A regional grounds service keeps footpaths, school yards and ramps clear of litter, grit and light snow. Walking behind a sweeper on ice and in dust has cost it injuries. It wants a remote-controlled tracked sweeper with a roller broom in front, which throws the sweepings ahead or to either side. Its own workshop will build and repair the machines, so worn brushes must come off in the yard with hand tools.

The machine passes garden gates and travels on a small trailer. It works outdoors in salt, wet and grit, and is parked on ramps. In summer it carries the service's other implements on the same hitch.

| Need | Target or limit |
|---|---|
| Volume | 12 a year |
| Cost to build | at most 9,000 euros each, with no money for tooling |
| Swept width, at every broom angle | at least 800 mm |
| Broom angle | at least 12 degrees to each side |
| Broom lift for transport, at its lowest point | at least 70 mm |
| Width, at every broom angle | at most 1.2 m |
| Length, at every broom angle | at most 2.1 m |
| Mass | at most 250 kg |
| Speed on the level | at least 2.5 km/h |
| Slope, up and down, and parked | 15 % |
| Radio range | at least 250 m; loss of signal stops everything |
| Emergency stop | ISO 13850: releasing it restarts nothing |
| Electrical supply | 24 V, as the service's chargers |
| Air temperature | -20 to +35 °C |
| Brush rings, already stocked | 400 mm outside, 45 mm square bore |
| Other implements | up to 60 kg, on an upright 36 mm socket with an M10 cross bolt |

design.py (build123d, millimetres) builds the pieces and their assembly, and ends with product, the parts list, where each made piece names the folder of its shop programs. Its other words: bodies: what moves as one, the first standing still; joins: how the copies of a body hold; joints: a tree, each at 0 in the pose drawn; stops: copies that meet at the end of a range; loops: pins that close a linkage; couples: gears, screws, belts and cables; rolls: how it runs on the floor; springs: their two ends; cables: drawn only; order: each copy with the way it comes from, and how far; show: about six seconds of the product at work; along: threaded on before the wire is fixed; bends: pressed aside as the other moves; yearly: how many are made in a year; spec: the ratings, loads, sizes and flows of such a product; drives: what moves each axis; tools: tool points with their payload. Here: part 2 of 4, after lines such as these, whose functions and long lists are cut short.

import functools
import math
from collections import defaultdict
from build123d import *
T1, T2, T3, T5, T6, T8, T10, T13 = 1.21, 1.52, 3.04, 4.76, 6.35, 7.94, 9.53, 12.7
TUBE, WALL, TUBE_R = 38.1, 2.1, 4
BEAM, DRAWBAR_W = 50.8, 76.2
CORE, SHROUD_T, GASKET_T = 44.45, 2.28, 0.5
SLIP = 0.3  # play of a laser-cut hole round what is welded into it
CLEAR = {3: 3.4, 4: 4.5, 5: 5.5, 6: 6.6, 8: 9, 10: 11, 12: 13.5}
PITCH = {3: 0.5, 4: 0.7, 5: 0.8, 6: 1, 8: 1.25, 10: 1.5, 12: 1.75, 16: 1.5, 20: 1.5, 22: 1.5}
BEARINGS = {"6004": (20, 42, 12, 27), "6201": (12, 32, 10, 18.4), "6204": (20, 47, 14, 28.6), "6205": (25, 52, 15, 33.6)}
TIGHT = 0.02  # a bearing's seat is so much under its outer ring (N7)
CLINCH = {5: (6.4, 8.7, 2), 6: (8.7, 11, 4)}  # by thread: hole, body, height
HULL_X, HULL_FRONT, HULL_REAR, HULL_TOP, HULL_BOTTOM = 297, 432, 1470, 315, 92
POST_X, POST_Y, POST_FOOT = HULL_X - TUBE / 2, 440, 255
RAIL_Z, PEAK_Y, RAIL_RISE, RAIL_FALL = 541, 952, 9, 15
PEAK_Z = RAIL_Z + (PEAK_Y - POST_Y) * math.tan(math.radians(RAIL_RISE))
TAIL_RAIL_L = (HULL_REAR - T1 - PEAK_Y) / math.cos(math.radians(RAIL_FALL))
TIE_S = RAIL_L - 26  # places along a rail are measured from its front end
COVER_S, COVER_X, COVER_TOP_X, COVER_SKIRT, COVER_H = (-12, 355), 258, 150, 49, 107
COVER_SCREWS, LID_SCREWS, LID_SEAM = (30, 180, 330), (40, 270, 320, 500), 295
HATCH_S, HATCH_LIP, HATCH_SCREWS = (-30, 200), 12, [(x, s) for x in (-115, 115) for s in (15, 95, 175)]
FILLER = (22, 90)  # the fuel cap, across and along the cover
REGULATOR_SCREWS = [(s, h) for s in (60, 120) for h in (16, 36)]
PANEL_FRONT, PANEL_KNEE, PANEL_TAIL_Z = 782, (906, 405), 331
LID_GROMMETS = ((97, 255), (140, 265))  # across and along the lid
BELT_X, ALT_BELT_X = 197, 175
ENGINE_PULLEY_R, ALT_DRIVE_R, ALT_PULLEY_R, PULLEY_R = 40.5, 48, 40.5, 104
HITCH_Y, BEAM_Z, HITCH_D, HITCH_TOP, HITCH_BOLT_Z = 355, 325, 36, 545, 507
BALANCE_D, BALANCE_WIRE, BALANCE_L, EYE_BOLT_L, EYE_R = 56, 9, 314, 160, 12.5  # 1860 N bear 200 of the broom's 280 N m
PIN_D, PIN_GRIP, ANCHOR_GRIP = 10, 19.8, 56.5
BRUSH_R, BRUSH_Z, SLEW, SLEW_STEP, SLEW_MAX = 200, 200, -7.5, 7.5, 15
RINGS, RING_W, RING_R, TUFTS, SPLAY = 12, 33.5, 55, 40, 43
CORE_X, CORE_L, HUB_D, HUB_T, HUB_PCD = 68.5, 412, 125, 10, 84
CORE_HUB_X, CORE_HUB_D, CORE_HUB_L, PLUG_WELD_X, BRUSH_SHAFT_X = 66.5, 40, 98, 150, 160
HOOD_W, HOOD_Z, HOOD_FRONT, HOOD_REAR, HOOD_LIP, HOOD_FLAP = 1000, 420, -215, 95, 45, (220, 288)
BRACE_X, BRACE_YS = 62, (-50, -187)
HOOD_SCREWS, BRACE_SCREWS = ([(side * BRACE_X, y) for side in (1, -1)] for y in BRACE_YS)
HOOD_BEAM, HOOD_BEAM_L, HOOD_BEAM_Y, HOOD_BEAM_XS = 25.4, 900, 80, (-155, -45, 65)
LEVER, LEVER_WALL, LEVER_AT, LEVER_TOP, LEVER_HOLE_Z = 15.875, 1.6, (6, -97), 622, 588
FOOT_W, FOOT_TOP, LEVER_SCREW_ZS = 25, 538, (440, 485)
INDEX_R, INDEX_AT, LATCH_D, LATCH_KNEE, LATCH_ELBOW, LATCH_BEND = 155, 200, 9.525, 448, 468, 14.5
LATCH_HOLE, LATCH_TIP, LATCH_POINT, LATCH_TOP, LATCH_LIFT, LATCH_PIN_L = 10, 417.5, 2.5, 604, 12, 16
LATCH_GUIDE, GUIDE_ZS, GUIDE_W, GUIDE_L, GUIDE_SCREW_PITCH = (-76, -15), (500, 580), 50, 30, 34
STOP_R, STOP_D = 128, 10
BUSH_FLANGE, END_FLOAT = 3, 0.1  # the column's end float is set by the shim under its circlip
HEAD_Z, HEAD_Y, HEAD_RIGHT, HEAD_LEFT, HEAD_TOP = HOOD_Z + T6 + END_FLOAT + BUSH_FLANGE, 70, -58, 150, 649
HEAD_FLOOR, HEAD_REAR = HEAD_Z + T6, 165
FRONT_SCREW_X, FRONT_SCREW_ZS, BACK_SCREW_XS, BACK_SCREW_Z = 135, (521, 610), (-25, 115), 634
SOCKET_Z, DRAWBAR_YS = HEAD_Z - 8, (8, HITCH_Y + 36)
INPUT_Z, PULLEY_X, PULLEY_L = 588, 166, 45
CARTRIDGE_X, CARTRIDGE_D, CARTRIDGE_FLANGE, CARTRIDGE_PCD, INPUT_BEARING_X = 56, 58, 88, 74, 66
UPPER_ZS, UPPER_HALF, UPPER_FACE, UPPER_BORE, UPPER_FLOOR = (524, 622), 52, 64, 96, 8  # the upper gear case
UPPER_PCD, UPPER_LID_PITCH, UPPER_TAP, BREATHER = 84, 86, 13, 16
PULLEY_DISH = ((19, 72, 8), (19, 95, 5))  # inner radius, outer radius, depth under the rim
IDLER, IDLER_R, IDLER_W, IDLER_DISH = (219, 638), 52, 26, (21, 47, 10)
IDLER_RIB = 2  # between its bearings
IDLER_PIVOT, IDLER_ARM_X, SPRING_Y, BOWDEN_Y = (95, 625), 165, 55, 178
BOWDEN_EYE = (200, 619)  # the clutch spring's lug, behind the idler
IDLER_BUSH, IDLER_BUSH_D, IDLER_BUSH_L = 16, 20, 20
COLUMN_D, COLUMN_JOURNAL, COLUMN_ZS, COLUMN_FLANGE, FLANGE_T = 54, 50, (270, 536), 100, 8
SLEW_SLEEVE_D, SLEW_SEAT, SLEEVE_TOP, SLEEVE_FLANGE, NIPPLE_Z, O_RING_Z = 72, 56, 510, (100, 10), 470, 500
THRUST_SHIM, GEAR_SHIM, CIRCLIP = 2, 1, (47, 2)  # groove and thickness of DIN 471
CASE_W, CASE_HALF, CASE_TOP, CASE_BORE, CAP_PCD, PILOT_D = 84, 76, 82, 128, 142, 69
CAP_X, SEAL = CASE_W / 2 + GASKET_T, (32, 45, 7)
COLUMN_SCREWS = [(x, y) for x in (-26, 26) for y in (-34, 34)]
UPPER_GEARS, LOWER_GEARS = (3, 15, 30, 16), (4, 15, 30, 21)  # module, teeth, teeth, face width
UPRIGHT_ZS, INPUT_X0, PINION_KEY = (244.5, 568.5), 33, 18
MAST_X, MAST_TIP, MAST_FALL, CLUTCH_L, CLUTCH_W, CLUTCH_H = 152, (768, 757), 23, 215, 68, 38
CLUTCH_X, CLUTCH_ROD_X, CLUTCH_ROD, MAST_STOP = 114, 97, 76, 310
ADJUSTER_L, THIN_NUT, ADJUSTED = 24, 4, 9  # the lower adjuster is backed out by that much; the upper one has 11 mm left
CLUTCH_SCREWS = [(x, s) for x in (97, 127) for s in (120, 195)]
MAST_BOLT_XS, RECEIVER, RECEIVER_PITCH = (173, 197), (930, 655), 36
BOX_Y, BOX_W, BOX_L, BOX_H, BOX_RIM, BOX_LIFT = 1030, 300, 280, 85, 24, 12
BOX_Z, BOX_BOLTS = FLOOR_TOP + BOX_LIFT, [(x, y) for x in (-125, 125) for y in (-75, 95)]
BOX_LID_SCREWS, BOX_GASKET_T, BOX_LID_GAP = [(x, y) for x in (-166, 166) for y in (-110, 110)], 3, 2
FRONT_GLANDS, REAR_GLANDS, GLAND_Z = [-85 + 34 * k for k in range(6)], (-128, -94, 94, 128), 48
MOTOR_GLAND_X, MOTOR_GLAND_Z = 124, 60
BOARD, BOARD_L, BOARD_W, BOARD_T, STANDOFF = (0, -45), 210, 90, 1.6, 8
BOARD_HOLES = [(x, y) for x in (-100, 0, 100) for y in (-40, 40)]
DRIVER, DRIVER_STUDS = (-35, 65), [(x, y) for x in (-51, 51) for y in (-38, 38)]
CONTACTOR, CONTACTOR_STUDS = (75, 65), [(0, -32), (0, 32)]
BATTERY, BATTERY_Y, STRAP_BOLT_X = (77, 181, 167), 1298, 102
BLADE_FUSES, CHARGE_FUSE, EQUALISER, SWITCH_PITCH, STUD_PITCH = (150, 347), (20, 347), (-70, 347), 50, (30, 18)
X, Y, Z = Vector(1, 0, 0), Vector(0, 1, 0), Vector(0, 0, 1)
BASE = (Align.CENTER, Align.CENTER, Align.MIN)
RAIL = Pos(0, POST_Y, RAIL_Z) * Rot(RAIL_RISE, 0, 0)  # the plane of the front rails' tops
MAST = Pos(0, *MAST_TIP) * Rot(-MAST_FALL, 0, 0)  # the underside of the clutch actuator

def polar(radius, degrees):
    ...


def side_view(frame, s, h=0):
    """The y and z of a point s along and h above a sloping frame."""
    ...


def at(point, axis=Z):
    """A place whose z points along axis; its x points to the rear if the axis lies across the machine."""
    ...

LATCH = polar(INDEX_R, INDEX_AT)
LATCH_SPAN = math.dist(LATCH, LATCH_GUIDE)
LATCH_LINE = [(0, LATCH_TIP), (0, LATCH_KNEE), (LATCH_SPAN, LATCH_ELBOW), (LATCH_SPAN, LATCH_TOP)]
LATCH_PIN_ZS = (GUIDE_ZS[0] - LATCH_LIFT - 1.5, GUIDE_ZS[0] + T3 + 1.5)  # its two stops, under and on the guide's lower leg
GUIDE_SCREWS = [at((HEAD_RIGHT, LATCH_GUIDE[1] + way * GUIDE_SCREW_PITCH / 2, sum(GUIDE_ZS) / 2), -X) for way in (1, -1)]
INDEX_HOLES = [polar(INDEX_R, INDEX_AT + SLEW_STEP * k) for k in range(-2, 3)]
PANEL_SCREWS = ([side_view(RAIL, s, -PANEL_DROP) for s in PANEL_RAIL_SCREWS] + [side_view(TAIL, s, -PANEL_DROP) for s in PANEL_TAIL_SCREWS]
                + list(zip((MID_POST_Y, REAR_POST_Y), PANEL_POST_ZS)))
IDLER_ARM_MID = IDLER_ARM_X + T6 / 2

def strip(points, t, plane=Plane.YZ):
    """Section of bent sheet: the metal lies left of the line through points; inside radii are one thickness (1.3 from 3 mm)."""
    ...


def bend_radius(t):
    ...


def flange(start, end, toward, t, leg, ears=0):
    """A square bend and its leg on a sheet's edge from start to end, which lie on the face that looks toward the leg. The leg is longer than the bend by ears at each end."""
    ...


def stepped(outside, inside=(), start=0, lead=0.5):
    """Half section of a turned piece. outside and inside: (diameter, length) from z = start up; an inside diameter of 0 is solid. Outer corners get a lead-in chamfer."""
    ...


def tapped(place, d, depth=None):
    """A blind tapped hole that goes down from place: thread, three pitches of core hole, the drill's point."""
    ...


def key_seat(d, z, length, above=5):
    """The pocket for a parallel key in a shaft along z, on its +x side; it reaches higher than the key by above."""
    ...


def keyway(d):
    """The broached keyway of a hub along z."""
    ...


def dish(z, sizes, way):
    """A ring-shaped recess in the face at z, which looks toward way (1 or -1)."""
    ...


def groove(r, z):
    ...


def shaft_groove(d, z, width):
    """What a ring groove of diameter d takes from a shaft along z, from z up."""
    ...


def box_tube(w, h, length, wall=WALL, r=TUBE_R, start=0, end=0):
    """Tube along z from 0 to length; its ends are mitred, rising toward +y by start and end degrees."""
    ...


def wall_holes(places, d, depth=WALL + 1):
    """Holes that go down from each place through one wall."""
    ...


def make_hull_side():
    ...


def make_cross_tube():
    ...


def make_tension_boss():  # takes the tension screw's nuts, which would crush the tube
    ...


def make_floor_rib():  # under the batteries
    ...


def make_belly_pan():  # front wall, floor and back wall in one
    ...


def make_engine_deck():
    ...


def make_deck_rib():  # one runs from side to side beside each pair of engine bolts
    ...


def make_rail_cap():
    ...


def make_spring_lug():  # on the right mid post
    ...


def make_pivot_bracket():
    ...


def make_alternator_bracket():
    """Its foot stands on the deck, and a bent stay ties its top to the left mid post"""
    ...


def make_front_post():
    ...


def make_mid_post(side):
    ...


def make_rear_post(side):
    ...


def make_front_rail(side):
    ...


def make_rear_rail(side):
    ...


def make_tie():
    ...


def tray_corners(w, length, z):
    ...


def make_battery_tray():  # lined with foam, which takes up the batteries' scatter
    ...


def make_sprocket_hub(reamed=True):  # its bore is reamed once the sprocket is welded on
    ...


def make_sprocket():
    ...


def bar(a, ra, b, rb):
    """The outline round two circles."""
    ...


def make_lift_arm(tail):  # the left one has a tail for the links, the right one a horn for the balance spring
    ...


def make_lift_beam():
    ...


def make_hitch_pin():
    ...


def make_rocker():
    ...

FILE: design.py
def make_lift_actuator():
    """The origin is its rear eye; the rod leaves toward -y."""
    motor_z = 42
    with BuildPart() as part:
        with BuildSketch(Plane.XZ.offset(22)):
            with Locations((0, motor_z / 2)):
                RectangleRounded(54, 98, 16)
        extrude(amount=42)
        fillet(part.edges().filter_by(Axis.Y, reverse=True), 5)
        with Locations(at((0, -64, motor_z), -Y)):
            add(revolve(stepped([(50, 134), (38, 6), (14, 4)], lead=2), Axis.Z, mode=Mode.PRIVATE))
        with BuildSketch(Plane.XZ.offset(64)):
            RectangleRounded(38, 32, 7)
            with GridLocations(38, 10, 2, 2):  # flutes of the extruded tube
                Rectangle(3, 4, mode=Mode.SUBTRACT)
        extrude(amount=162)
        with BuildSketch(Plane.XZ.offset(226)):  # end cap
            RectangleRounded(40, 34, 8)
        extrude(amount=10)
        with BuildSketch(Plane.YZ):
            with Locations((-9, 0)):
                SlotCenterToCenter(18, 22)
            Circle(PIN_D / 2, mode=Mode.SUBTRACT)
        extrude(amount=8.8, both=True)
        add(wall_holes([at((0, -236, 0), -Y)], 20.1, 160), mode=Mode.SUBTRACT)
    return part.part


def make_lift_rod():
    """The origin is the pin of its fork."""
    with BuildPart() as part:
        with Locations(at((0, 18, 0), Y)):
            Cylinder(10, 160, align=BASE)
        with BuildSketch(Plane.YZ):
            with Locations((8, 0)):
                RectangleRounded(38, 22, 8)
            Circle(PIN_D / 2, mode=Mode.SUBTRACT)
        extrude(amount=PIN_GRIP / 2 - 0.1, both=True)
        Box(T10 + 0.3, 40, 30, mode=Mode.SUBTRACT)
    return part.part


# ---------------------------------------------------------------- gear head: it stays square to the carrier

def make_head_base():
    with BuildPart() as part:
        with BuildSketch():
            with Locations((-3, 0)):
                RectangleRounded(2 * (HEAD_LEFT + T5 + 7), 2 * HEAD_Y, 4)
            Circle((66 + SLIP) / 2, mode=Mode.SUBTRACT)
            with Locations(LATCH):
                Circle(LATCH_HOLE / 2, mode=Mode.SUBTRACT)
            with Locations((94, 0)):  # lets grit out of the shroud
                RectangleRounded(84, 100, 10, mode=Mode.SUBTRACT)
            with Locations((-STOP_R, 0)):
                Circle(STOP_D / 2, mode=Mode.SUBTRACT)
        extrude(amount=T6)
    return part.part


def make_head_side():
    x, front = HEAD_LEFT, -HEAD_Y + T5 + bend_radius(T5)
    with BuildPart() as part:
        with BuildSketch(Plane.YZ.offset(x)) as outline:
            Polygon((front, HEAD_FLOOR), (HEAD_REAR, HEAD_FLOOR), (HEAD_REAR, HEAD_FLOOR + 50), (IDLER_PIVOT[0] + 18, HEAD_TOP), (front, HEAD_TOP), align=None)
            fillet([v for v in outline.vertices() if v.X > 0 and v.Y > HEAD_FLOOR + 1], 10)
            with Locations(IDLER_PIVOT):
                Circle(CLEAR[8] / 2, mode=Mode.SUBTRACT)
            with Locations((0, INPUT_Z)):  # the cartridge passes without touching
                Circle(CARTRIDGE_FLANGE / 2 + 3, mode=Mode.SUBTRACT)
        extrude(amount=T5)
        add(flange((x, front, HEAD_FLOOR), (x, front, HEAD_TOP - 2), -X, T5, 30))
        add(wall_holes([at((FRONT_SCREW_X, -HEAD_Y, z), -Y) for z in FRONT_SCREW_ZS], CLINCH[6][0], T5), mode=Mode.SUBTRACT)
    return part.part


def make_head_wall():  # only a shroud: the drawbar passes through it
    with BuildPart() as part:
        extrude(strip([(HEAD_LEFT, HEAD_Y), (HEAD_RIGHT, HEAD_Y), (HEAD_RIGHT, -HEAD_Y)], SHROUD_T, Plane.XY.offset(HEAD_FLOOR)), HEAD_TOP - 2 - HEAD_FLOOR, Z)
        with Locations((0, HEAD_Y, HEAD_FLOOR)):
            Box(DRAWBAR_W + SLIP, 4 * SHROUD_T, BEAM + SLIP / 2, align=BASE, mode=Mode.SUBTRACT)
        add(wall_holes([at((x, HEAD_Y, BACK_SCREW_Z), Y) for x in BACK_SCREW_XS], CLINCH[6][0], SHROUD_T), mode=Mode.SUBTRACT)
        add(wall_holes(GUIDE_SCREWS, CLINCH[5][0], SHROUD_T), mode=Mode.SUBTRACT)
    return part.part


def make_head_cover():
    y, top = HEAD_Y + T1, HEAD_TOP + T1
    with BuildPart() as part:
        extrude(strip([(y, BACK_SCREW_Z - 10), (y, top), (-y, top), (-y, HEAD_FLOOR + 4)], T1, Plane.YZ.offset(HEAD_RIGHT)), HEAD_LEFT - 0.5 - HEAD_RIGHT, X)
        add(wall_holes([at((FRONT_SCREW_X, -y, z), -Y) for z in FRONT_SCREW_ZS] + [at((x, y, BACK_SCREW_Z), Y) for x in BACK_SCREW_XS], CLEAR[6], T1), mode=Mode.SUBTRACT)
    return part.part


def make_cable_stop():  # holds the Bowden cable's adjuster and the spring's lower hook
    with BuildPart() as part:
        with BuildSketch() as outline:
            with Locations((HEAD_LEFT + T5, (SPRING_Y + BOWDEN_Y) / 2)):
                Rectangle(26, BOWDEN_Y - SPRING_Y + 26, align=(Align.MIN, Align.CENTER))
            fillet(outline.vertices().group_by(Axis.X)[-1], 6)
            with Locations((IDLER_ARM_MID, SPRING_Y)):
                Circle(CLEAR[6] / 2, mode=Mode.SUBTRACT)
            with Locations((IDLER_ARM_MID, BOWDEN_Y)):
                Circle(CLEAR[8] / 2, mode=Mode.SUBTRACT)
        extrude(amount=T5)
    return part.part


SLEEVE_L, SLEEVE_SPIGOT = UPPER_ZS[0] - GASKET_T - HEAD_Z, 4
UPPER_SCREWS = [polar(UPPER_PCD / 2, 30 + 60 * k) for k in range(6)]


def make_slew_sleeve(finished=True):
    """The bushes' seat, and the flange and spigot for the upper gear case, are cut in one setting once base and drawbar are welded on"""
    stock, (flange_d, flange_t), seat_l = 0.4, SLEEVE_FLANGE, SLEEVE_TOP - HEAD_Z
    with BuildPart() as part:
        revolve(stepped([(66, T6), (SLEW_SLEEVE_D, SLEEVE_L - T6 - flange_t), (flange_d, flange_t + stock), (SLEW_SLEEVE_D + 2 * stock, SLEEVE_SPIGOT - stock)],
                        [(SLEW_SEAT - 2 * stock, seat_l), (65, SLEEVE_L + SLEEVE_SPIGOT - seat_l)], lead=0.8), Axis.Z)
        if finished:
            Hole(SLEW_SEAT / 2)
            add(make_ring(SLEW_SLEEVE_D - 0.04, flange_d + 1, SLEEVE_SPIGOT, SLEEVE_L), mode=Mode.SUBTRACT)
            add(wall_holes([Pos(x, y, SLEEVE_L) for x, y in UPPER_SCREWS], 6, flange_t), mode=Mode.SUBTRACT)
            add(wall_holes([at((0, -SLEW_SLEEVE_D / 2, NIPPLE_Z - HEAD_Z), -Y)], 6, 10), mode=Mode.SUBTRACT)
    return part.part


def make_slew_bush():
    with BuildPart() as part:
        revolve(stepped([(SLEW_SEAT + 0.05, 20), (62, BUSH_FLANGE)], [(COLUMN_JOURNAL, 20 + BUSH_FLANGE)], -20), Axis.Z)
    return part.part


def make_drawbar():
    """It lies on the head's base, and its front end is coped and welded round the slew sleeve, so no sheet carries the broom."""
    front, rear = DRAWBAR_YS
    with BuildPart() as part:
        add(box_tube(DRAWBAR_W, BEAM, rear - front))
        for y, d in ((0, SLEW_SLEEVE_D + SLIP), (HITCH_Y, 50)):
            add(wall_holes([at((0, BEAM / 2, y - front), Y)], d, BEAM), mode=Mode.SUBTRACT)
    return part.part


def make_hitch_socket():
    spigot = HEAD_FLOOR + BEAM - SOCKET_Z
    with BuildPart() as part:
        revolve(stepped([(49.8, spigot), (57.15, HITCH_TOP - SOCKET_Z - spigot)], [(HITCH_D, HITCH_TOP - SOCKET_Z)], SOCKET_Z, 1), Axis.Z)
        add(wall_holes([at((30, 0, HITCH_BOLT_Z), X)], 10.2, 60), mode=Mode.SUBTRACT)
    return part.part


def make_latch():
    """Bent rod: its pointed leg drops through the head's base and the slew plate. The other leg rises in a guide behind the white cover"""
    with BuildPart() as part:
        with BuildLine(Plane.XZ) as line:
            FilletPolyline(*LATCH_LINE, radius=LATCH_BEND)
        with BuildSketch(Plane.XY.offset(LATCH_TIP)):
            Circle(LATCH_D / 2)
        sweep(path=line.wire())
        chamfer([part.edges().sort_by(Axis.Z)[k] for k in (0, -1)], LATCH_POINT)
        add(wall_holes([at((LATCH_SPAN, LATCH_D / 2, z), Y) for z in LATCH_PIN_ZS], 3, LATCH_D), mode=Mode.SUBTRACT)
    return part.part


def make_latch_guide():
    (low, high), x = GUIDE_ZS, HEAD_RIGHT - GUIDE_L
    with BuildPart() as part:
        extrude(strip([(x, low), (HEAD_RIGHT, low), (HEAD_RIGHT, high), (x, high)], T3, Plane.XZ.offset(-LATCH_GUIDE[1])), GUIDE_W / 2, both=True)
        add(wall_holes([Pos(*LATCH_GUIDE, high)], LATCH_HOLE, high - low), mode=Mode.SUBTRACT)
        add(wall_holes(raised(GUIDE_SCREWS, T3), CLEAR[5], T3), mode=Mode.SUBTRACT)
    return part.part


def make_knob():
    """The floor of its bore is z = 0."""
    with BuildPart() as part:
        with Locations((0, 0, -4)):
            Sphere(12.5)
        split(bisect_by=Plane.XY.offset(-14))
        add(wall_holes([Pos()], 9.8, 14), mode=Mode.SUBTRACT)
    return part.part


UPPER_LID_SCREWS = [(x * UPPER_LID_PITCH / 2, y * UPPER_LID_PITCH / 2) for x, y in ((1, 1), (-1, 1), (-1, -1), (1, -1))]
CARTRIDGE_SCREWS = [polar(CARTRIDGE_PCD / 2, 45 + 90 * k) for k in range(4)]


def upper_outline():
    with BuildSketch() as outline:
        with Locations((-UPPER_HALF, 0)):
            Rectangle(UPPER_HALF + UPPER_FACE, 2 * UPPER_HALF, align=(Align.MIN, Align.CENTER))
    return outline.sketch


def make_upper_case():
    """Shuts the upper bevel gears in their grease, and holds the input shaft square to the slew axis"""
    low, high = UPPER_ZS
    with BuildPart() as part:
        extrude(Pos(0, 0, low) * upper_outline(), high - low)
        with Locations((0, 0, high)):
            CounterBoreHole(SLEW_SLEEVE_D / 2, UPPER_BORE / 2, high - low - UPPER_FLOOR)
        add(wall_holes([at((UPPER_FACE, 0, INPUT_Z), X)], CARTRIDGE_D, UPPER_FACE), mode=Mode.SUBTRACT)
        add(wall_holes([Pos(x, y, low + UPPER_FLOOR) for x, y in UPPER_SCREWS], CLEAR[6], UPPER_FLOOR), mode=Mode.SUBTRACT)
        add([tapped(Pos(x, y, high), 6, UPPER_TAP) for x, y in UPPER_LID_SCREWS], mode=Mode.SUBTRACT)
        add([tapped(at((UPPER_FACE, y, INPUT_Z + z), X), 6, UPPER_TAP) for y, z in CARTRIDGE_SCREWS], mode=Mode.SUBTRACT)
    return part.part


def make_upper_lid(t, opening):  # the lid, with the breather's thread, or its gasket
    with BuildPart() as part:
        extrude(upper_outline(), t)
        Hole(opening / 2)
        with Locations(*UPPER_LID_SCREWS):
            Hole(CLEAR[6] / 2)
    return part.part


def make_gasket(bore, outside, screws):  # of gasket paper; its thickness is chosen to set the gears' mesh
    with BuildPart() as part:
        Cylinder(outside / 2, GASKET_T, align=BASE)
        Hole((bore + SLIP) / 2)
        with Locations(*screws):
            Hole(CLEAR[6] / 2)
    return part.part


def make_cartridge():  # z is the machine's x
    _, outer, width, _ = BEARINGS["6204"]
    face, first = UPPER_FACE + GASKET_T, INPUT_BEARING_X + width
    with BuildPart() as part:
        revolve(stepped([(CARTRIDGE_D - 0.04, face - CARTRIDGE_X), (CARTRIDGE_FLANGE, FLANGE_T), (CARTRIDGE_D, PULLEY_X - face - FLANGE_T)],
                        [(outer - TIGHT, first - CARTRIDGE_X), (outer - 6, PULLEY_X - width - first), (outer - TIGHT, width)], CARTRIDGE_X), Axis.Z)
        with Locations(*CARTRIDGE_SCREWS):
            Hole(CLEAR[6] / 2)
    return part.part


INPUT_X1 = PULLEY_X + PULLEY_L - 2
INPUT_KEYS = ((16, INPUT_X0 + 14, PINION_KEY), (20, PULLEY_X + 22, 28))  # shaft diameter, middle, length
UPRIGHT_KEYS = ((20, UPRIGHT_ZS[0] + 13, 22), (20, UPRIGHT_ZS[1] - 15.5, 28))


def make_input_shaft():  # z is the machine's x
    width = BEARINGS["6204"][2]
    with BuildPart() as part:
        revolve(stepped([(16, INPUT_BEARING_X + 0.3 - INPUT_X0), (20, width - 0.3), (25.4, PULLEY_X - INPUT_BEARING_X - 2 * width), (20, INPUT_X1 - PULLEY_X + width)], start=INPUT_X0), Axis.Z)
        add([key_seat(*key) for key in INPUT_KEYS], mode=Mode.SUBTRACT)
        add([tapped(at((0, 0, INPUT_X0), -Z), 6), tapped(at((0, 0, INPUT_X1)), 8)], mode=Mode.SUBTRACT)
    return part.part


def make_broom_pulley():
    z = BELT_X - PULLEY_X
    with BuildPart() as part:
        revolve(stepped([(27, 2), (64, z - 12), (2 * PULLEY_R, 20), (36, PULLEY_L - z - 10)], [(20, PULLEY_L)]), Axis.Z)
        revolve(groove(PULLEY_R, z), Axis.Z, mode=Mode.SUBTRACT)
        for sizes in PULLEY_DISH:
            add(dish(z + 10, sizes, 1), mode=Mode.SUBTRACT)
        add(keyway(20), mode=Mode.SUBTRACT)
    return part.part


def make_idler():
    outer = BEARINGS["6201"][1]
    seat = (outer - TIGHT, (IDLER_W - IDLER_RIB) / 2)
    with BuildPart() as part:
        revolve(stepped([(2 * IDLER_R + 10, IDLER_W)], [seat, (outer - 6, IDLER_RIB), seat], -IDLER_W / 2), Axis.Z)
        with BuildSketch(Plane.XZ):
            Polygon((IDLER_R + 5, -10.5), (IDLER_R + 5, 10.5), (IDLER_R, 8.5), (IDLER_R, -8.5), align=None)
        revolve(axis=Axis.Z, mode=Mode.SUBTRACT)
        add([dish(way * IDLER_W / 2, IDLER_DISH, way) for way in (1, -1)], mode=Mode.SUBTRACT)
    return part.part


STUD_ENDS = (15, 24)  # how far the idler stud stands out of the arm (M10) and of the bearings (M12)
STUD_SEAT = 2 * BEARINGS["6201"][2] + IDLER_RIB
STUD_NECK = BELT_X - STUD_SEAT / 2 - IDLER_ARM_X - T6


def make_idler_stud():
    """z = 0 is the arm's outer face."""
    with BuildPart() as part:
        revolve(stepped([(10, T6 + STUD_ENDS[0]), (17.462, STUD_NECK), (12, STUD_SEAT + STUD_ENDS[1])], start=-T6 - STUD_ENDS[0], lead=0.4), Axis.Z)
    return part.part


SPRING_EYE, EYE_EDGE, LUG_R = (SPRING_Y, IDLER_PIVOT[1]), 9, 7.5


def make_idler_arm():
    with BuildPart() as part:
        with BuildSketch(Plane.YZ):
            add([bar(IDLER_PIVOT, 17, IDLER, 13), bar(IDLER_PIVOT, 17, SPRING_EYE, EYE_EDGE)])
            add(bar((BOWDEN_EYE[0], IDLER_PIVOT[1]), LUG_R, BOWDEN_EYE, LUG_R))
            with Locations(IDLER_PIVOT):
                Circle(IDLER_BUSH_D / 2, mode=Mode.SUBTRACT)
            with Locations(IDLER):
                Circle(5.1, mode=Mode.SUBTRACT)
            with Locations(BOWDEN_EYE, SPRING_EYE):
                Circle(CLEAR[6] / 2, mode=Mode.SUBTRACT)
        extrude(amount=T6)
    return part.part


IDLER_COLLAR = 2
IDLER_PIVOT_L, IDLER_BUSH_X = IDLER_COLLAR + IDLER_BUSH_L + 0.3, HEAD_LEFT + T5 + IDLER_COLLAR + 0.15


def make_idler_pivot():  # it is 0.3 longer than the bush, whatever the arm's thickness
    with BuildPart() as part:
        revolve(stepped([(25, IDLER_COLLAR), (IDLER_BUSH - 0.1, IDLER_PIVOT_L - IDLER_COLLAR)], [(8.5, IDLER_PIVOT_L)]), Axis.Z)
    return part.part


def make_idler_bush():
    seat = IDLER_ARM_X + T6 - IDLER_BUSH_X
    with BuildPart() as part:
        revolve(stepped([(IDLER_BUSH_D + 0.05, seat), (26, 2), (IDLER_BUSH_D + 1, IDLER_BUSH_L - seat - 2)], [(IDLER_BUSH, IDLER_BUSH_L)], lead=0.4), Axis.Z)
    return part.part


def make_cable_eye():
    """Swaged on the Bowden cable's wire; the clutch spring, which ends at z = 0, hooks into it"""
    with BuildPart() as part:
        with Locations((0, 0, -1)):
            Cylinder(5, 3, rotation=(0, 90, 0))
            Cylinder(2.5, 7, align=(Align.CENTER, Align.CENTER, Align.MAX))
            Cylinder(3, 6, rotation=(0, 90, 0), mode=Mode.SUBTRACT)
    return part.part


# Coil springs: outer diameter, wire, active coils, free length, fitted length
STOP_TOP, LATCH_SEAT = HEAD_FLOOR + T5, LATCH_PIN_ZS[1] + 1.5 + 2
HOOK_SEAT = 1.3  # a loaded hook lies so far off the middle of its hole
SPRINGS = {"Idler spring": (18, 1.8, 36, 95, SPRING_EYE[1] - EYE_EDGE - 2.5 - STOP_TOP),  # lifts the idler off
           "Clutch spring": (22, 2.8, 13, 72, 75),  # between cable and idler arm: 160 N at full stroke
           "Balance spring": (BALANCE_D, BALANCE_WIRE, 20, 256, BALANCE_L),
           "Latch spring": (14.5, 1.2, 14, 92, GUIDE_ZS[1] - T3 - LATCH_SEAT)}  # 15 N, and 22 N lifted


def make_spring(name):
    outer, wire, _, _, fitted = SPRINGS[name]
    with BuildPart() as part:
        Cylinder(outer / 2, fitted, align=BASE)
        Hole(outer / 2 - wire)
    return part.part


def bevel_face(module, teeth, mate, face):
    """How far a bevel gear's front face lies from the cone's apex."""
    cone = math.atan2(teeth, mate)
    slant = module * teeth / 2 / math.sin(cone)
    return (slant * math.cos(cone) + 1.25 * module * math.sin(cone)) * (1 - face / slant)


def make_bevel_gear(module, teeth, mate, face, bore, back, phase=0):
    """A catalogue straight bevel gear, 20 degrees. The cone's apex is the origin; the hub ends back below it, in a nose that bears on a bearing's inner ring."""
    r, cone, angle = module * teeth / 2, math.atan2(teeth, mate), math.radians(20)
    slant, spur_r = r / math.sin(cone), r / math.cos(cone)
    inner = 1 - face / slant

    def involute(a):
        return math.tan(a) - a

    def flank(height, side, size):
        q = spur_r + height * module
        half = (math.pi / 2 - 0.12) * math.cos(cone) / teeth + involute(angle) - involute(math.acos(min(1, spur_r * math.cos(angle) / q)))
        up = q * math.cos(half) - spur_r
        return Vector(r + up * math.cos(cone), side * q * math.sin(half), up * math.sin(cone) - slant * math.cos(cone)) * size

    heights = (-1.5, -0.8, 0, 0.5, 1)
    tooth = Solid.make_loft([Wire.make_polygon([flank(h, 1, size) for h in heights] + [flank(h, -1, size) for h in heights[::-1]]) for size in (0.995, inner + 0.005)], ruled=True)
    root_r, root_z = r - 1.25 * module * math.cos(cone), -bevel_face(module, teeth, mate, face) / inner
    hub, nose = min(root_r - 1, bore / 2 + 10), 13 if bore <= 20 else 16.5
    with BuildPart() as part:
        with BuildSketch(Plane.XZ):
            Polygon((bore / 2, root_z * inner), (bore / 2, -back), (nose, -back), (nose, 1.5 - back), (hub, 1.5 - back), (hub, root_z - 4),
                    (root_r, root_z - 4), (root_r, root_z), (root_r * inner, root_z * inner), align=None)
        revolve(axis=Axis.Z)
        with PolarLocations(0, teeth, phase * 360 / teeth):
            add(tooth)
        add(keyway(bore), mode=Mode.SUBTRACT)
    return part.part


def swapped(gears):
    return gears[0], gears[2], gears[1], gears[3]


# ---------------------------------------------------------------- what slews: column, hood and brush

CIRCLIP_Z = SLEEVE_TOP + BUSH_FLANGE + THRUST_SHIM


def make_column():
    """Turned in one with the flange and pilot of the lower gear case, so nothing is welded or pressed round a bearing seat"""
    _, outer, width, _ = BEARINGS["6004"]
    (z0, z1), face = COLUMN_ZS, BRUSH_Z + CASE_TOP
    with BuildPart() as part:
        revolve(stepped([(PILOT_D - 0.05, face - z0), (COLUMN_FLANGE, FLANGE_T), (COLUMN_D, HOOD_Z - face - FLANGE_T), (COLUMN_JOURNAL - 0.14, z1 - HOOD_Z)],
                        [(outer - TIGHT, width), (38.1, z1 - z0 - 2 * width), (outer - TIGHT, width)], z0), Axis.Z)
        add([shaft_groove(45.2, O_RING_Z - 2, 4), shaft_groove(CIRCLIP[0], CIRCLIP_Z, CIRCLIP[1] + 0.15)], mode=Mode.SUBTRACT)
        add(wall_holes([Pos(x, y, face + FLANGE_T) for x, y in COLUMN_SCREWS], CLEAR[8], FLANGE_T), mode=Mode.SUBTRACT)
    return part.part


def make_slew_plate():
    with BuildPart() as part:
        with BuildSketch() as outline:
            Polygon((-175, HOOD_REAR - 2), (-175, -50), (-135, -104), (-22, LEVER_AT[1] - 15), (32, LEVER_AT[1] - 15), (80, -62), (80, HOOD_REAR - 2), align=None)
            fillet(outline.vertices(), 6)
            Circle((COLUMN_JOURNAL + 0.2) / 2, mode=Mode.SUBTRACT)
            with Locations(*INDEX_HOLES):
                Circle(LATCH_HOLE / 2, mode=Mode.SUBTRACT)
            SlotArc(Edge.make_circle(STOP_R, Plane.XY, 180 - SLEW_MAX, 180 + SLEW_MAX), STOP_D + 0.6, mode=Mode.SUBTRACT)  # ends the slew
            with Locations(*HOOD_SCREWS, *[(x, HOOD_BEAM_Y) for x in HOOD_BEAM_XS]):
                Circle(3, mode=Mode.SUBTRACT)
            with Locations((-80, 18)):  # lightens it
                RectangleRounded(56, 84, 12, mode=Mode.SUBTRACT)
        extrude(amount=T6)
    return part.part


LEVER_Z = HOOD_Z + T6 + 2


def make_slew_lever():
    with BuildPart() as part:
        add(box_tube(LEVER, LEVER, LEVER_TOP - LEVER_Z, LEVER_WALL, 2.5, end=45))
        add(wall_holes([at((LEVER / 2, 0, z - LEVER_Z), X) for z in (*LEVER_SCREW_ZS, LEVER_HOLE_Z)], CLEAR[5], LEVER), mode=Mode.SUBTRACT)
    return part.part


def make_lever_foot():
    """Welded on the slew plate; the lever's middle line is y = 0."""
    with BuildPart() as part:
        with BuildSketch(Plane.YZ):
            with Locations((-LEVER / 2, HOOD_Z + T6)):
                Rectangle(FOOT_W, FOOT_TOP - HOOD_Z - T6, align=Align.MIN)
            with Locations(*[(0, z) for z in LEVER_SCREW_ZS]):
                Circle(CLEAR[5] / 2, mode=Mode.SUBTRACT)
        extrude(amount=T5)
    return part.part


def make_hood_brace():  # under the hood, from the slew plate to the front lip
    with BuildPart() as part:
        with BuildSketch():
            with Locations((0, sum(BRACE_YS) / 2)):
                SlotCenterToCenter(BRACE_YS[0] - BRACE_YS[1], 20, rotation=90)
            for y, d in zip(BRACE_YS, (CLEAR[6], 5)):
                with Locations((0, y)):
                    Circle(d / 2, mode=Mode.SUBTRACT)
        extrude(amount=T3)
    return part.part


def make_hood():
    with BuildPart() as part:
        extrude(strip([HOOD_FLAP, (HOOD_REAR, HOOD_Z), (HOOD_FRONT, HOOD_Z), (HOOD_FRONT, HOOD_Z - HOOD_LIP)], T2), HOOD_W / 2, both=True)
        with BuildSketch(Plane.XY.offset(HOOD_Z)):
            Circle(COLUMN_FLANGE / 2 + 2)  # the column's flange passes
            with Locations(*BRACE_SCREWS):
                Circle(CLEAR[5] / 2)
            with Locations(*HOOD_SCREWS, *[(x, HOOD_BEAM_Y) for x in HOOD_BEAM_XS]):
                Circle(CLEAR[6] / 2)
            with Locations(*INDEX_HOLES):
                Circle(LATCH_HOLE / 2 + 1.5)
        extrude(amount=-T2, mode=Mode.SUBTRACT)
    return part.part


def make_hood_beam():  # carries the hood's ends; its screws go in through the bottom wall and bear inside the top one
    with BuildPart() as part:
        add(box_tube(HOOD_BEAM, HOOD_BEAM, HOOD_BEAM_L, r=3))
        for way, d in ((1, CLEAR[6]), (-1, 12)):
            add(wall_holes([at((0, way * HOOD_BEAM / 2, HOOD_BEAM_L / 2 + x), Y * way) for x in HOOD_BEAM_XS], d), mode=Mode.SUBTRACT)
    return part.part


def make_upright_shaft():
    width = BEARINGS["6004"][2]
    (z0, z1), (c0, c1) = UPRIGHT_ZS, COLUMN_ZS
    with BuildPart() as part:
        revolve(stepped([(20, c0 + width - z0), (25.4, c1 - c0 - 2 * width), (20, z1 - c1 + width)], start=z0), Axis.Z)
        add([key_seat(*key) for key in UPRIGHT_KEYS], mode=Mode.SUBTRACT)
        add([tapped(at((0, 0, z0), -Z), 8), tapped(at((0, 0, z1)), 8)], mode=Mode.SUBTRACT)
    return part.part


CAP_SCREWS = [polar(CAP_PCD / 2, 45 + 90 * k) for k in range(4)]
CAP_D, CAP_L, CAP_TAP, FLANGE_TAP = 2 * CASE_HALF, 23, 14, 16
CASE_PLUGS = [at((0, CASE_HALF, 0), Y), at((0, 0, -CASE_HALF), -Z)]  # to fill it up to the shaft, and to drain it


def make_gear_case():  # the origin is where the shafts cross
    with BuildPart() as part:
        with Locations((0, 0, -CASE_HALF)):
            Box(CASE_W, 2 * CASE_HALF, CASE_HALF + CASE_TOP, align=BASE)
        Cylinder(CASE_BORE / 2, CASE_W, rotation=(0, 90, 0), mode=Mode.SUBTRACT)
        with Locations((0, 0, CASE_TOP)):
            Hole(PILOT_D / 2, CASE_TOP / 2)
        add(wall_holes(CASE_PLUGS, 16, CASE_HALF / 4), mode=Mode.SUBTRACT)
        add([tapped(at((side * CASE_W / 2, y, z), X * side), 6, CAP_TAP) for side in (1, -1) for y, z in CAP_SCREWS], mode=Mode.SUBTRACT)
        add([tapped(Pos(x, y, CASE_TOP), 8, FLANGE_TAP) for x, y in COLUMN_SCREWS], mode=Mode.SUBTRACT)
    return part.part


def make_bearing_cap():
    """z = 0 lies on its gasket; the shaft seal goes in flush from outside"""
    _, outer, width, _ = BEARINGS["6205"]
    with BuildPart() as part:
        revolve(stepped([(CASE_BORE - 0.06, 3), (CAP_D, FLANGE_T), (66, CAP_L - FLANGE_T)], [(outer - TIGHT, width + 3.05), (SEAL[1], CAP_L - width - 0.05)], -3), Axis.Z)
        with Locations(*CAP_SCREWS):
            Hole(CLEAR[6] / 2)
    return part.part


CROWN_FACE = bevel_face(*swapped(LOWER_GEARS))
BRUSH_KEY = (25, (CROWN_FACE + CASE_W / 2) / 2, 26)  # the seat; a square-ended key fills its straight part
CORE_KEYS = [(25, way * (CORE_HUB_X + CORE_HUB_L / 2), 63) for way in (1, -1)]


def make_brush_shaft():  # z is the broom's x
    with BuildPart() as part:
        revolve(stepped([(25, BRUSH_SHAFT_X - CAP_X), (31.75, CAP_X + CROWN_FACE), (25, BRUSH_SHAFT_X - CROWN_FACE)], start=-BRUSH_SHAFT_X), Axis.Z)
        add([key_seat(*key) for key in (BRUSH_KEY, *CORE_KEYS)], mode=Mode.SUBTRACT)
        add([tapped(at(Z * (way * BRUSH_SHAFT_X), Z * way), 10) for way in (1, -1)], mode=Mode.SUBTRACT)
    return part.part


def make_seal_sleeve():  # the seal's lip runs on it, and the core's hub clamps it against the bearing
    length = CORE_HUB_X - CAP_X - BEARINGS["6205"][2]
    with BuildPart() as part:
        revolve(stepped([(SEAL[0], length)], [(25.05, length)]), Axis.Z)
    return part.part


def make_brush_core():
    with BuildPart() as part:
        add(box_tube(CORE, CORE, CORE_L))
        add(wall_holes([at(way * (CORE / 2) + Z * (PLUG_WELD_X - CORE_X), way) for way in (X, Y)], 10, CORE), mode=Mode.SUBTRACT)  # for plug welds on the hub
    return part.part


def make_core_hub(reamed=True):  # its bore is reamed once it is welded into the core
    with BuildPart() as part:
        revolve(stepped([(CORE_HUB_D, CORE_HUB_L)], [(24.5, CORE_HUB_L)], lead=0.8), Axis.Z)
        if reamed:
            Hole(25 / 2)
        add(keyway(25), mode=Mode.SUBTRACT)
    return part.part


def make_core_disc():  # keeps string out of the bearing
    with BuildPart() as part:
        with BuildSketch():
            Circle(HUB_D / 2)
            RectangleRounded(CORE + SLIP, CORE + SLIP, TUBE_R, mode=Mode.SUBTRACT)
        extrude(amount=T3)
    return part.part


def make_drive_plate():  # clocks the end hub on the core
    with BuildPart() as part:
        with BuildSketch():
            Circle(RING_R)
            RectangleRounded(CORE + SLIP, CORE + SLIP, TUBE_R, mode=Mode.SUBTRACT)
            with PolarLocations(HUB_PCD / 2, 4, 45):
                Circle(3, mode=Mode.SUBTRACT)
        extrude(amount=T6)
    return part.part


def make_end_hub():
    with BuildPart() as part:
        revolve(stepped([(HUB_D, HUB_T)], [(CLEAR[10], HUB_T)]), Axis.Z)
        with BuildSketch(Plane.XZ):  # its bevelled rim
            Polygon((HUB_D / 2, HUB_T - 4), (HUB_D / 2, HUB_T), (HUB_D / 2 - 8, HUB_T), align=None)
        revolve(axis=Axis.Z, mode=Mode.SUBTRACT)
        with PolarLocations(HUB_PCD / 2, 4, 45):
            Hole(CLEAR[6] / 2)
    return part.part


def make_brush_ring(splay):
    """A polypropylene ring with three rows of tufts. On the innermost ring they splay by that much toward the column."""
    tufts = []  # the bristles of a tuft are drawn as one
    for row in range(3):
        for k in range(TUFTS):
            lean = math.degrees(math.atan(splay * (1 - row / 3) / (BRUSH_R - RING_R))) + 0.8 * math.sin(5.7 * k)
            reach = (BRUSH_R - RING_R - 0.9 - 2 * (1 - math.cos(7.3 * k + row))) / math.cos(math.radians(lean))
            outline = Face(Wire.make_polygon([(-3, -3.2, -3.2), (reach, -5.5, -3.2), (reach, 5.5, -3.2), (-3, 3.2, -3.2)]))
            root = Rot(0, 0, (k + row / 3) * 360 / TUFTS) * Pos(RING_R, 0, RING_W * (row + 0.5) / 3) * Rot(0, lean, 2 * math.sin(12.9 * k + 4.1 * row))
            tufts.append(root * Solid.extrude(outline, Z * 6.4))
    with BuildPart() as part:
        with BuildSketch():
            Circle(RING_R)
            RectangleRounded(CORE + SLIP, CORE + SLIP, TUBE_R, mode=Mode.SUBTRACT)
        extrude(amount=RING_W)
        add(tufts)
    return part.part


# ---------------------------------------------------------------- covers and mast

def make_top_cover():
    """In the frame of the front rails."""
    half = [(HULL_X - 5, T1), (COVER_X, T1), (COVER_X, COVER_SKIRT), (COVER_TOP_X, COVER_H)]
    with BuildPart() as part:
        extrude(strip(half + [(-x, h) for x, h in half[::-1]], T1, Plane.XZ.offset(-COVER_S[0])), COVER_S[1] - COVER_S[0], Y)
        add(wall_holes([Pos(side * POST_X, s, T1) for side in (1, -1) for s in COVER_SCREWS], CLEAR[5], T1), mode=Mode.SUBTRACT)
        add(wall_holes([at((COVER_X, s, h), X) for s, h in REGULATOR_SCREWS], CLEAR[5], T1), mode=Mode.SUBTRACT)
        with BuildSketch(Plane.XY.offset(COVER_H)):
            with Locations(*HATCH_SCREWS):
                Circle(CLINCH[5][0] / 2)
            with Locations(FILLER):
                RectangleRounded(150, 140, 20)
        extrude(amount=-T1, mode=Mode.SUBTRACT)
    return part.part


def make_hatch():
    x = COVER_TOP_X - 2
    with BuildPart() as part:
        extrude(strip([(-x, HATCH_LIP), (-x, 0), (x, 0), (x, HATCH_LIP)], T1, Plane.XZ.offset(-HATCH_S[0])), HATCH_S[1] - HATCH_S[0], Y)
        add(wall_holes([Pos(x, s, T1) for x, s in HATCH_SCREWS], CLEAR[5], T1), mode=Mode.SUBTRACT)
        add(wall_holes([Pos(*FILLER, T1)], 110, T1), mode=Mode.SUBTRACT)  # to refuel through
    return part.part

def make_side_panel():
    slope = math.tan(math.radians(RAIL_RISE))
    with BuildPart() as part:
        with BuildSketch(Plane.YZ) as outline:
            Polygon((PANEL_FRONT, PEAK_Z - 1 - (PEAK_Y - PANEL_FRONT) * slope), PANEL_KNEE, (HULL_REAR, PANEL_TAIL_Z),
                    (HULL_REAR, PEAK_Z - 1 - (HULL_REAR - PEAK_Y) * math.tan(math.radians(RAIL_FALL))), (PEAK_Y, PEAK_Z - 1), align=None)
            fillet(outline.vertices(), 3)
            with Locations(*PANEL_SCREWS):
                Circle(CLEAR[5] / 2, mode=Mode.SUBTRACT)
        extrude(amount=T1)
    return part.part


def make_rear_lid():
    """In the frame of the rear rails. A fold between the rails stiffens its rear edge."""
    x = HULL_X - TUBE - 4
    with BuildPart() as part:
        with BuildSketch():
            with Locations((0, 4)):
                Rectangle(2 * (HULL_X + T1), LID_SEAM - 4, align=(Align.CENTER, Align.MIN))
        extrude(amount=T1)
        add(flange((-x, LID_SEAM, 0), (x, LID_SEAM, 0), -Z, T1, 15))
        add(wall_holes([Pos(side * POST_X, s, T1) for side in (1, -1) for s in LID_SCREWS[:2]], CLEAR[5], T1), mode=Mode.SUBTRACT)
        add(wall_holes([Pos(x, s, T1) for x, s in LID_GROMMETS], 24, T1), mode=Mode.SUBTRACT)
    return part.part


def make_battery_lid():
    """In the frame of the rear rails; its lip hangs plumb over the back wall. No cable passes it, so it lifts off batteries and fuses alone."""
    end, lip = TAIL_RAIL_L + 2 * T1 + 1, polar(48, RAIL_FALL - 90)
    with BuildPart() as part:
        extrude(strip([(end + lip[0], T1 + lip[1]), (end, T1), (LID_SEAM + 3.5, T1)], T1), HULL_X + T1, both=True)
        add(wall_holes([Pos(side * POST_X, s, T1) for side in (1, -1) for s in LID_SCREWS[2:]], CLEAR[5], T1), mode=Mode.SUBTRACT)
    return part.part


SHEATH_END = MAST * at((CLUTCH_ROD_X, MAST_STOP + T5, CLUTCH_H / 2), Y)


def make_mast():
    """An upright web, with a shelf for the clutch actuator, a tab for the cable's sheath, and a foot on the tie."""
    r, x = bend_radius(T5), MAST_X
    shelf = [side_view(MAST, s, -T5 - r) for s in (100, 250)]
    foot = [side_view(RAIL, TIE_S + s, T5 + r) for s in (-19, 19)]
    tab = MAST_STOP - r
    with BuildPart() as part:
        with BuildSketch(Plane.YZ.offset(x)):
            Polygon(*foot, side_view(MAST, 250, -24), *shelf[::-1], side_view(MAST, 100, -24), align=None)
        extrude(amount=T5)
        add(flange((x, *shelf[0]), (x, *shelf[1]), -X, T5, 70))
        add(flange((x + T5, *foot[0]), (x + T5, *foot[1]), X, T5, 55))
        with Locations(MAST):
            with Locations((CLUTCH_ROD_X, 250, -T5)):
                Box(28, tab - 250, T5, align=(Align.CENTER, Align.MIN, Align.MIN))
            add(flange((CLUTCH_ROD_X + 14, tab, 0), (CLUTCH_ROD_X - 14, tab, 0), Z, T5, 29))
        add(wall_holes([MAST * Pos(x, s) for x, s in CLUTCH_SCREWS], CLEAR[5], T5), mode=Mode.SUBTRACT)
        add(wall_holes([SHEATH_END], CLEAR[8], T5), mode=Mode.SUBTRACT)
        add(wall_holes([RAIL * Pos(x, TIE_S, T5) for x in MAST_BOLT_XS], CLEAR[6], T5), mode=Mode.SUBTRACT)
        add(wall_holes([at((MAST_X + T5, RECEIVER[0] + way * RECEIVER_PITCH / 2, RECEIVER[1]), X) for way in (1, -1)], 4, T5), mode=Mode.SUBTRACT)
    return part.part


def make_clutch_actuator():
    """In the mast's frame; motor and screw lie side by side."""
    with BuildPart() as part:
        with BuildSketch(Plane.XZ):
            with Locations((CLUTCH_X, CLUTCH_H / 2)):
                RectangleRounded(CLUTCH_W, CLUTCH_H, 7)
        extrude(amount=-CLUTCH_L)
        with BuildSketch(Plane.XZ):  # end cap
            with Locations((CLUTCH_X, CLUTCH_H / 2)):
                RectangleRounded(CLUTCH_W + 3, CLUTCH_H + 3, 8)
        extrude(amount=-16)
        with BuildSketch(Plane.XZ):  # pockets between its ribs
            with Locations((CLUTCH_X + 9, CLUTCH_H / 2)):
                with GridLocations(15, 0, 3, 1):
                    RectangleRounded(11, CLUTCH_H - 10, 3)
        extrude(amount=-4, mode=Mode.SUBTRACT)
        with Locations(at((CLUTCH_X + CLUTCH_W / 2, 34, 24), X)):  # screw
            Cone(4, 2.5, 2, align=BASE)
        with BuildSketch(Plane.XZ.offset(24 - CLUTCH_L)):  # band
            with Locations((CLUTCH_X, CLUTCH_H / 2 + 4)):
                RectangleRounded(CLUTCH_W + 4, CLUTCH_H - 3, 8)
        extrude(amount=-14)
        with BuildSketch(Plane.YZ.offset(CLUTCH_X - 22)):  # rear eye
            with Locations((-8, 14)):
                SlotCenterToCenter(28, 20)
            with Locations((-16, 14)):
                SlotCenterToCenter(12, 11, mode=Mode.SUBTRACT)
        extrude(amount=5, both=True)
        add(wall_holes([at((CLUTCH_ROD_X, CLUTCH_L, CLUTCH_H / 2), Y)], 14.1, 130), mode=Mode.SUBTRACT)
        add(wall_holes([at((x, s, 0), -Z) for x, s in CLUTCH_SCREWS], 5, 9), mode=Mode.SUBTRACT)
    return part.part


def make_clutch_rod():
    with BuildPart() as part:
        Cylinder(7, 125, align=(Align.CENTER, Align.CENTER, Align.MAX))
        with Locations((0, 0, -7)):
            Cylinder(3, 14, rotation=(0, 90, 0), mode=Mode.SUBTRACT)  # for the cable's nipple
    return part.part


# ---------------------------------------------------------------- electrics

def make_control_box():
    """Its corners are welded shut, and only flush studs and standoffs pass its floor."""
    corners = tray_corners(BOX_W - 4 * T2, BOX_L - 4 * T2, T2)
    with BuildPart() as part:
        with BuildSketch():
            Rectangle(BOX_W - 4 * T2, BOX_L - 4 * T2)
            with Locations(*BOX_BOLTS):
                Circle(3, mode=Mode.SUBTRACT)  # for the clinch studs that it stands on
            with Locations(*[(BOARD[0] + x, BOARD[1] + y) for x, y in BOARD_HOLES]):
                Circle(2.1, mode=Mode.SUBTRACT)  # for clinch standoffs
            with Locations(*BOX_STUDS):
                Circle(2, mode=Mode.SUBTRACT)  # for clinch studs
        extrude(amount=T2)
        for k, (a, b) in enumerate(zip(corners, corners[1:] + corners[:1])):
            add(flange(a, b, Z, T2, BOX_H - T2 - 2 * T2 * (k % 2), ears=T2 - 0.2))
        for side in (1, -1):
            y = side * (BOX_L / 2 - T2 - 0.2)
            add(flange((side * BOX_W / 2, y, BOX_H - 2 * T2), (side * BOX_W / 2, -y, BOX_H - 2 * T2), X * side, T2, BOX_RIM))
        add(wall_holes([Pos(x, y, BOX_H) for x, y in BOX_LID_SCREWS], CLINCH[5][0], T2), mode=Mode.SUBTRACT)
        add(wall_holes(GLANDS, 16.2, T2) + wall_holes(MOTOR_GLANDS, 20.2, T2), mode=Mode.SUBTRACT)
    return part.part


BOX_STUDS = [(DRIVER[0] + x, DRIVER[1] + y) for x, y in DRIVER_STUDS] + [(CONTACTOR[0] + x, CONTACTOR[1] + y) for x, y in CONTACTOR_STUDS]
GLANDS = [at((x, -BOX_L / 2, GLAND_Z), -Y) for x in FRONT_GLANDS] + [at((x, BOX_L / 2, GLAND_Z), Y) for x in REAR_GLANDS]
MOTOR_GLANDS = [at((side * MOTOR_GLAND_X, -BOX_L / 2, MOTOR_GLAND_Z), -Y) for side in (1, -1)]


def make_box_lid():
    y = BOX_L / 2 + T2 + 7
    with BuildPart() as part:
        extrude(strip([(y, -10), (y, T2), (-y, T2), (-y, -10)], T2), BOX_W / 2 + BOX_RIM, both=True)
        add(wall_holes([Pos(x, y, T2) for x, y in BOX_LID_SCREWS], CLEAR[5], T2), mode=Mode.SUBTRACT)
    return part.part


def make_box_gasket():  # closed-cell foam, glued into the lid; drawn free, the box's rim squeezes it by a third
    with BuildPart() as part:
        with BuildSketch():
            RectangleRounded(BOX_W + 18, BOX_L + 10, 4)
            RectangleRounded(BOX_W - 12, BOX_L - 14, 4, mode=Mode.SUBTRACT)
        extrude(amount=BOX_GASKET_T)
    return part.part


def make_relay_board():
    with BuildPart() as part:
        with BuildSketch():
            Rectangle(BOARD_L, BOARD_W)
            with Locations(*BOARD_HOLES):
                Circle(1.6, mode=Mode.SUBTRACT)
        extrude(amount=BOARD_T)
    return part.part


def make_driver():
    with BuildPart() as part:
        Box(116, 89, 4, align=BASE)
        Box(84, 89, 20, align=BASE)
        with GridLocations(8, 0, 11, 1):
            Box(2, 56, 44, align=BASE)
        with Locations((0, 37, 20), (0, -37, 20)):  # terminal strips
            Box(76, 14, 16, align=BASE)
        with Locations(*DRIVER_STUDS):
            Hole(CLEAR[4] / 2)
    return part.part


def make_contactor():
    with BuildPart() as part:
        Box(30, 78, 4, align=BASE)
        Cylinder(22, 52, align=BASE)
        with GridLocations(24, 0, 2, 1):
            Cylinder(4, 64, align=BASE)
        with Locations(*CONTACTOR_STUDS):
            Hole(CLEAR[4] / 2)
    return part.part


def make_battery():
    with BuildPart() as part:
        Box(*BATTERY, align=BASE)
        fillet(part.edges().filter_by(Axis.Z), 5)
        chamfer(part.edges().group_by(Axis.Z)[0], 1.5)
        with GridLocations(0, 146, 1, 2):
            Cylinder(7, BATTERY[2] + 8, align=BASE)
    return part.part


def make_panel_unit(poles, key=False):
    """The storage switch (with its key), a fuse holder or the equaliser. The wall's inner face is z = 0."""
    with BuildPart() as part:
        Box(SWITCH_PITCH + 18, 36, 30, align=(Align.CENTER, Align.CENTER, Align.MAX))
        fillet(part.edges().filter_by(Axis.Z), 8)
        with Locations((0, 0, -30)):
            with GridLocations(*STUD_PITCH, 2, poles):
                Cylinder(4, 14, align=(Align.CENTER, Align.CENTER, Align.MAX))
        if key:
            Cylinder(11, 18, align=BASE)
            Box(20, 6, 40, align=BASE)
        add(wall_holes([Pos(way * SWITCH_PITCH / 2, 0) for way in (1, -1)], 5, 11), mode=Mode.SUBTRACT)
    return part.part


def make_button(*head):
    with BuildPart() as part:
        revolve(stepped([(19, 28), (22, 16), (30, 9), *head], start=-44, lead=1), Axis.Z)
    return part.part


def make_connector(length, lead):
    """A plug and its socket, on a lead along z."""
    with BuildPart() as part:
        revolve(stepped([(13, length * 0.2), (17, length * 0.25), (19, length * 0.1), (17, length * 0.25), (13, length * 0.2)], [(lead, length)], -length / 2), Axis.Z)
    return part.part


def make_receiver():
    with BuildPart() as part:
        Box(RECEIVER_PITCH + 12, 26, 3, align=BASE)
        Box(RECEIVER_PITCH - 10, 26, 15, align=BASE)
        with GridLocations(RECEIVER_PITCH, 0, 2, 1):
            Hole(CLEAR[4] / 2)
    return part.part


def make_regulator():
    with BuildPart() as part:
        Box(76, 34, 20, align=(Align.CENTER, Align.CENTER, Align.MAX))
        add(wall_holes(REGULATOR_HOLES, 5, 11), mode=Mode.SUBTRACT)
    return part.part


REGULATOR = tuple(sum(p[k] for p in REGULATOR_SCREWS) / 4 for k in (0, 1))
REGULATOR_HOLES = [Pos(s - REGULATOR[0], h - REGULATOR[1]) for s, h in REGULATOR_SCREWS]


# ---------------------------------------------------------------- standard parts

HEX = {4: (7, 2.8, 3.2, 5), 5: (8, 3.5, 4.7, 6.2), 6: (10, 4, 5.2, 7), 8: (13, 5.3, 6.8, 9.2), 10: (16, 6.4, 8.4, 11.4), 12: (18, 7.5, 10.8, 14.4)}  # flats, head, nut, lock nut
WASHERS = {6: (6.4, 12, 1.6), 8: (8.4, 16, 1.6), 10: (10.5, 20, 2), 12: (13, 24, 2.5)}
ROUND_HEADS = {("ISO4762", 6): (10, 6, 5), ("ISO4762", 8): (13, 8, 6), ("ISO7380", 4): (7.6, 2.2, 2.5), ("ISO7380", 5): (9.5, 2.75, 3),
               ("ISO7380", 6): (10.5, 3.3, 4), ("ISO7045", 3): (5.6, 2.4, 1.5)}  # diameter, height, key


def hexagon(flats, height):
    corner, edge = flats / math.sqrt(3), 0.06 * flats
    with BuildPart() as part:
        with BuildSketch():
            RegularPolygon(corner, 6)
        extrude(amount=height)
        with BuildSketch(Plane.XZ):
            Polygon((0, 0), (flats / 2, 0), (corner + 0.01, edge), (corner + 0.01, height - edge), (flats / 2, height), (0, height), align=None)
        revolve(axis=Axis.Z, mode=Mode.INTERSECT)
    return part.part


def make_screw(standard, d, length):
    with BuildPart() as part:
        if standard == "ISO4017":
            add(hexagon(*HEX[d][:2]))
        else:
            across, height, key = ROUND_HEADS[standard, d]
            Cone(across / 2, across * (0.48 if standard == "ISO4762" else 0.3), height, align=BASE)
            with BuildSketch(Plane.XY.offset(height)):
                RegularPolygon(key / math.sqrt(3), 6)
            extrude(amount=-height / 2, mode=Mode.SUBTRACT)
        Cylinder(d / 2, length, align=(Align.CENTER, Align.CENTER, Align.MAX))
    return part.part


def make_nut(d, flats, height, collar=0):
    with BuildPart() as part:
        add(hexagon(flats, height))
        if collar:
            Cylinder(0.45 * flats, collar, align=BASE)
        Hole(d / 2)
    return part.part


def make_ring(bore, outside, height, start=0):
    with BuildPart() as part:
        with Locations((0, 0, start)):
            Cylinder(outside / 2, height, align=BASE)
            Hole(bore / 2)
    return part.part


def make_turned(outside, inside=(), start=0, lead=0.3):
    with BuildPart() as part:
        revolve(stepped(outside, inside, start, lead), Axis.Z)
    return part.part


def make_key(d, seat, length):
    """It lies as in its shaft, with its middle at z = 0. One that is shorter than its seat has square ends."""
    with BuildPart() as part:
        add(key_seat(d, 0, seat, 0))
        Box(2 * d, d, length, mode=Mode.INTERSECT)
    return part.part


def make_clip():
    with BuildPart() as part:
        add(make_ring(8, 16, 1))
        with Locations((8, 0)):
            Box(16, 6.5, 4, mode=Mode.SUBTRACT)
    return part.part


def make_adjuster():
    with BuildPart() as part:
        add(hexagon(12, 8))
        Cylinder(4, ADJUSTER_L, align=(Align.CENTER, Align.CENTER, Align.MAX))
        Hole(2.7)
    return part.part


def make_gland(d, flats, dome, bore):
    with BuildPart() as part:
        revolve(stepped([(d, 8), (0.95 * d, 5.5), (dome, 19.5)], start=-8, lead=1), Axis.Z)
        add(hexagon(flats, 3.5))
        Hole(bore / 2)
    return part.part


def make_circlip(groove_d, t, outside):
    with BuildPart() as part:
        add(make_ring(groove_d, outside, t))
        with Locations((outside / 2, 0)):
            Box(20, 5, 8, mode=Mode.SUBTRACT)
    return part.part


def make_screw_plug():
    with BuildPart() as part:
        revolve(stepped([(16, 12), (21, 3)], start=-12), Axis.Z)
        with BuildSketch(Plane.XY.offset(3)):
            RegularPolygon(8 / math.sqrt(3), 6)
        extrude(amount=-7.5, mode=Mode.SUBTRACT)
    return part.part


def make_fitting(d, thread, flats, head):
    """A breather or a grease nipple: thread, hexagon and round head."""
    with BuildPart() as part:
        revolve(stepped([(d, thread), (head, 12)], start=-thread), Axis.Z)
        add(hexagon(flats, 5))
    return part.part


def make_o_ring(bore, cord):
    with BuildPart() as part:
        Torus((bore + cord) / 2, cord / 2)
    return part.part


# ---------------------------------------------------------------- the pieces: how each is made or what is bought

SHAPES, PIECES = {}, {}
BLACK, BLUE, NAVY, ZINC, YELLOW_ZINC = "#17181a paint", "#0a8cf0 paint", "#10245c paint", "zinc steel", "#c9b45a zinc steel"
S235, DC01, C45, FREE_STEEL, ALUMINIUM = "mild steel S235", "steel DC01", "steel C45", "free-cutting steel 11SMnPb30", "aluminium 6061-T6"
BEARING_STEEL, DARK_ANODISED, PAPER = "bearing steel 100Cr6", "#202225 anodised aluminium", "#8f9a6c card"


def made(name, make, material, finish, *args, folder=None, **more):
    SHAPES[name] = functools.partial(make, *args)
    PIECES[name] = {"folder": folder or name.lower().replace(" ", "_"), "material": material, "finish": finish, **more}


def bought(name, what, make, *args, **more):
    SHAPES[name] = functools.partial(make, *args)
    PIECES[name] = {"bought": what, **more}
    return name


def thread(d, place, depth, male=False):
    return {"male": male, "d": d, "pitch": PITCH[d], "from": list(place.position), "to": list((place * Pos(0, 0, -depth)).position)}


SIDES = {1: "Left", -1: "Right"}
for name, make in {"Hull side": make_hull_side, "Tension boss": make_tension_boss, "Floor rib": make_floor_rib, "Cross tube": make_cross_tube,
                   "Engine deck": make_engine_deck, "Deck rib": make_deck_rib, "Rail cap": make_rail_cap, "Spring lug": make_spring_lug,
                   "Pivot bracket": make_pivot_bracket, "Alternator bracket": make_alternator_bracket, "Front post": make_front_post, "Tie": make_tie,
                   "Sprocket": make_sprocket, "Sprocket hub": make_sprocket_hub, "Lift beam": make_lift_beam, "Hitch pin": make_hitch_pin,
                   "Rocker": make_rocker, "Idler arm": make_idler_arm, "Mast": make_mast, "Drive plate": make_drive_plate,
                   "Brush core": make_brush_core, "Core disc": make_core_disc, "Core hub": make_core_hub}.items():
    made(name, make, S235, BLACK)
for side, word in SIDES.items():
    for name, make in {"mid post": make_mid_post, "rear post": make_rear_post, "front rail": make_front_rail, "rear rail": make_rear_rail}.items():
        made(f"{word} {name}", make, S235, BLACK, side)
    made(f"{word} lift arm", make_lift_arm, S235, BLACK, side > 0)
for name, make in {"Belly pan": make_belly_pan, "Battery tray": make_battery_tray, "Top cover": make_top_cover,
                   "Hatch": make_hatch, "Side panel": make_side_panel, "Rear lid": make_rear_lid, "Battery lid": make_battery_lid}.items():
    made(name, make, DC01, BLACK)
for name, make in {"Head base": make_head_base, "Head side": make_head_side, "Head wall": make_head_wall, "Cable stop": make_cable_stop,
                   "Slew sleeve": make_slew_sleeve, "Drawbar": make_drawbar, "Hitch socket": make_hitch_socket, "Latch guide": make_latch_guide,
                   "Column": make_column, "Slew plate": make_slew_plate, "Lever foot": make_lever_foot}.items():
    made(name, make, S235, NAVY)
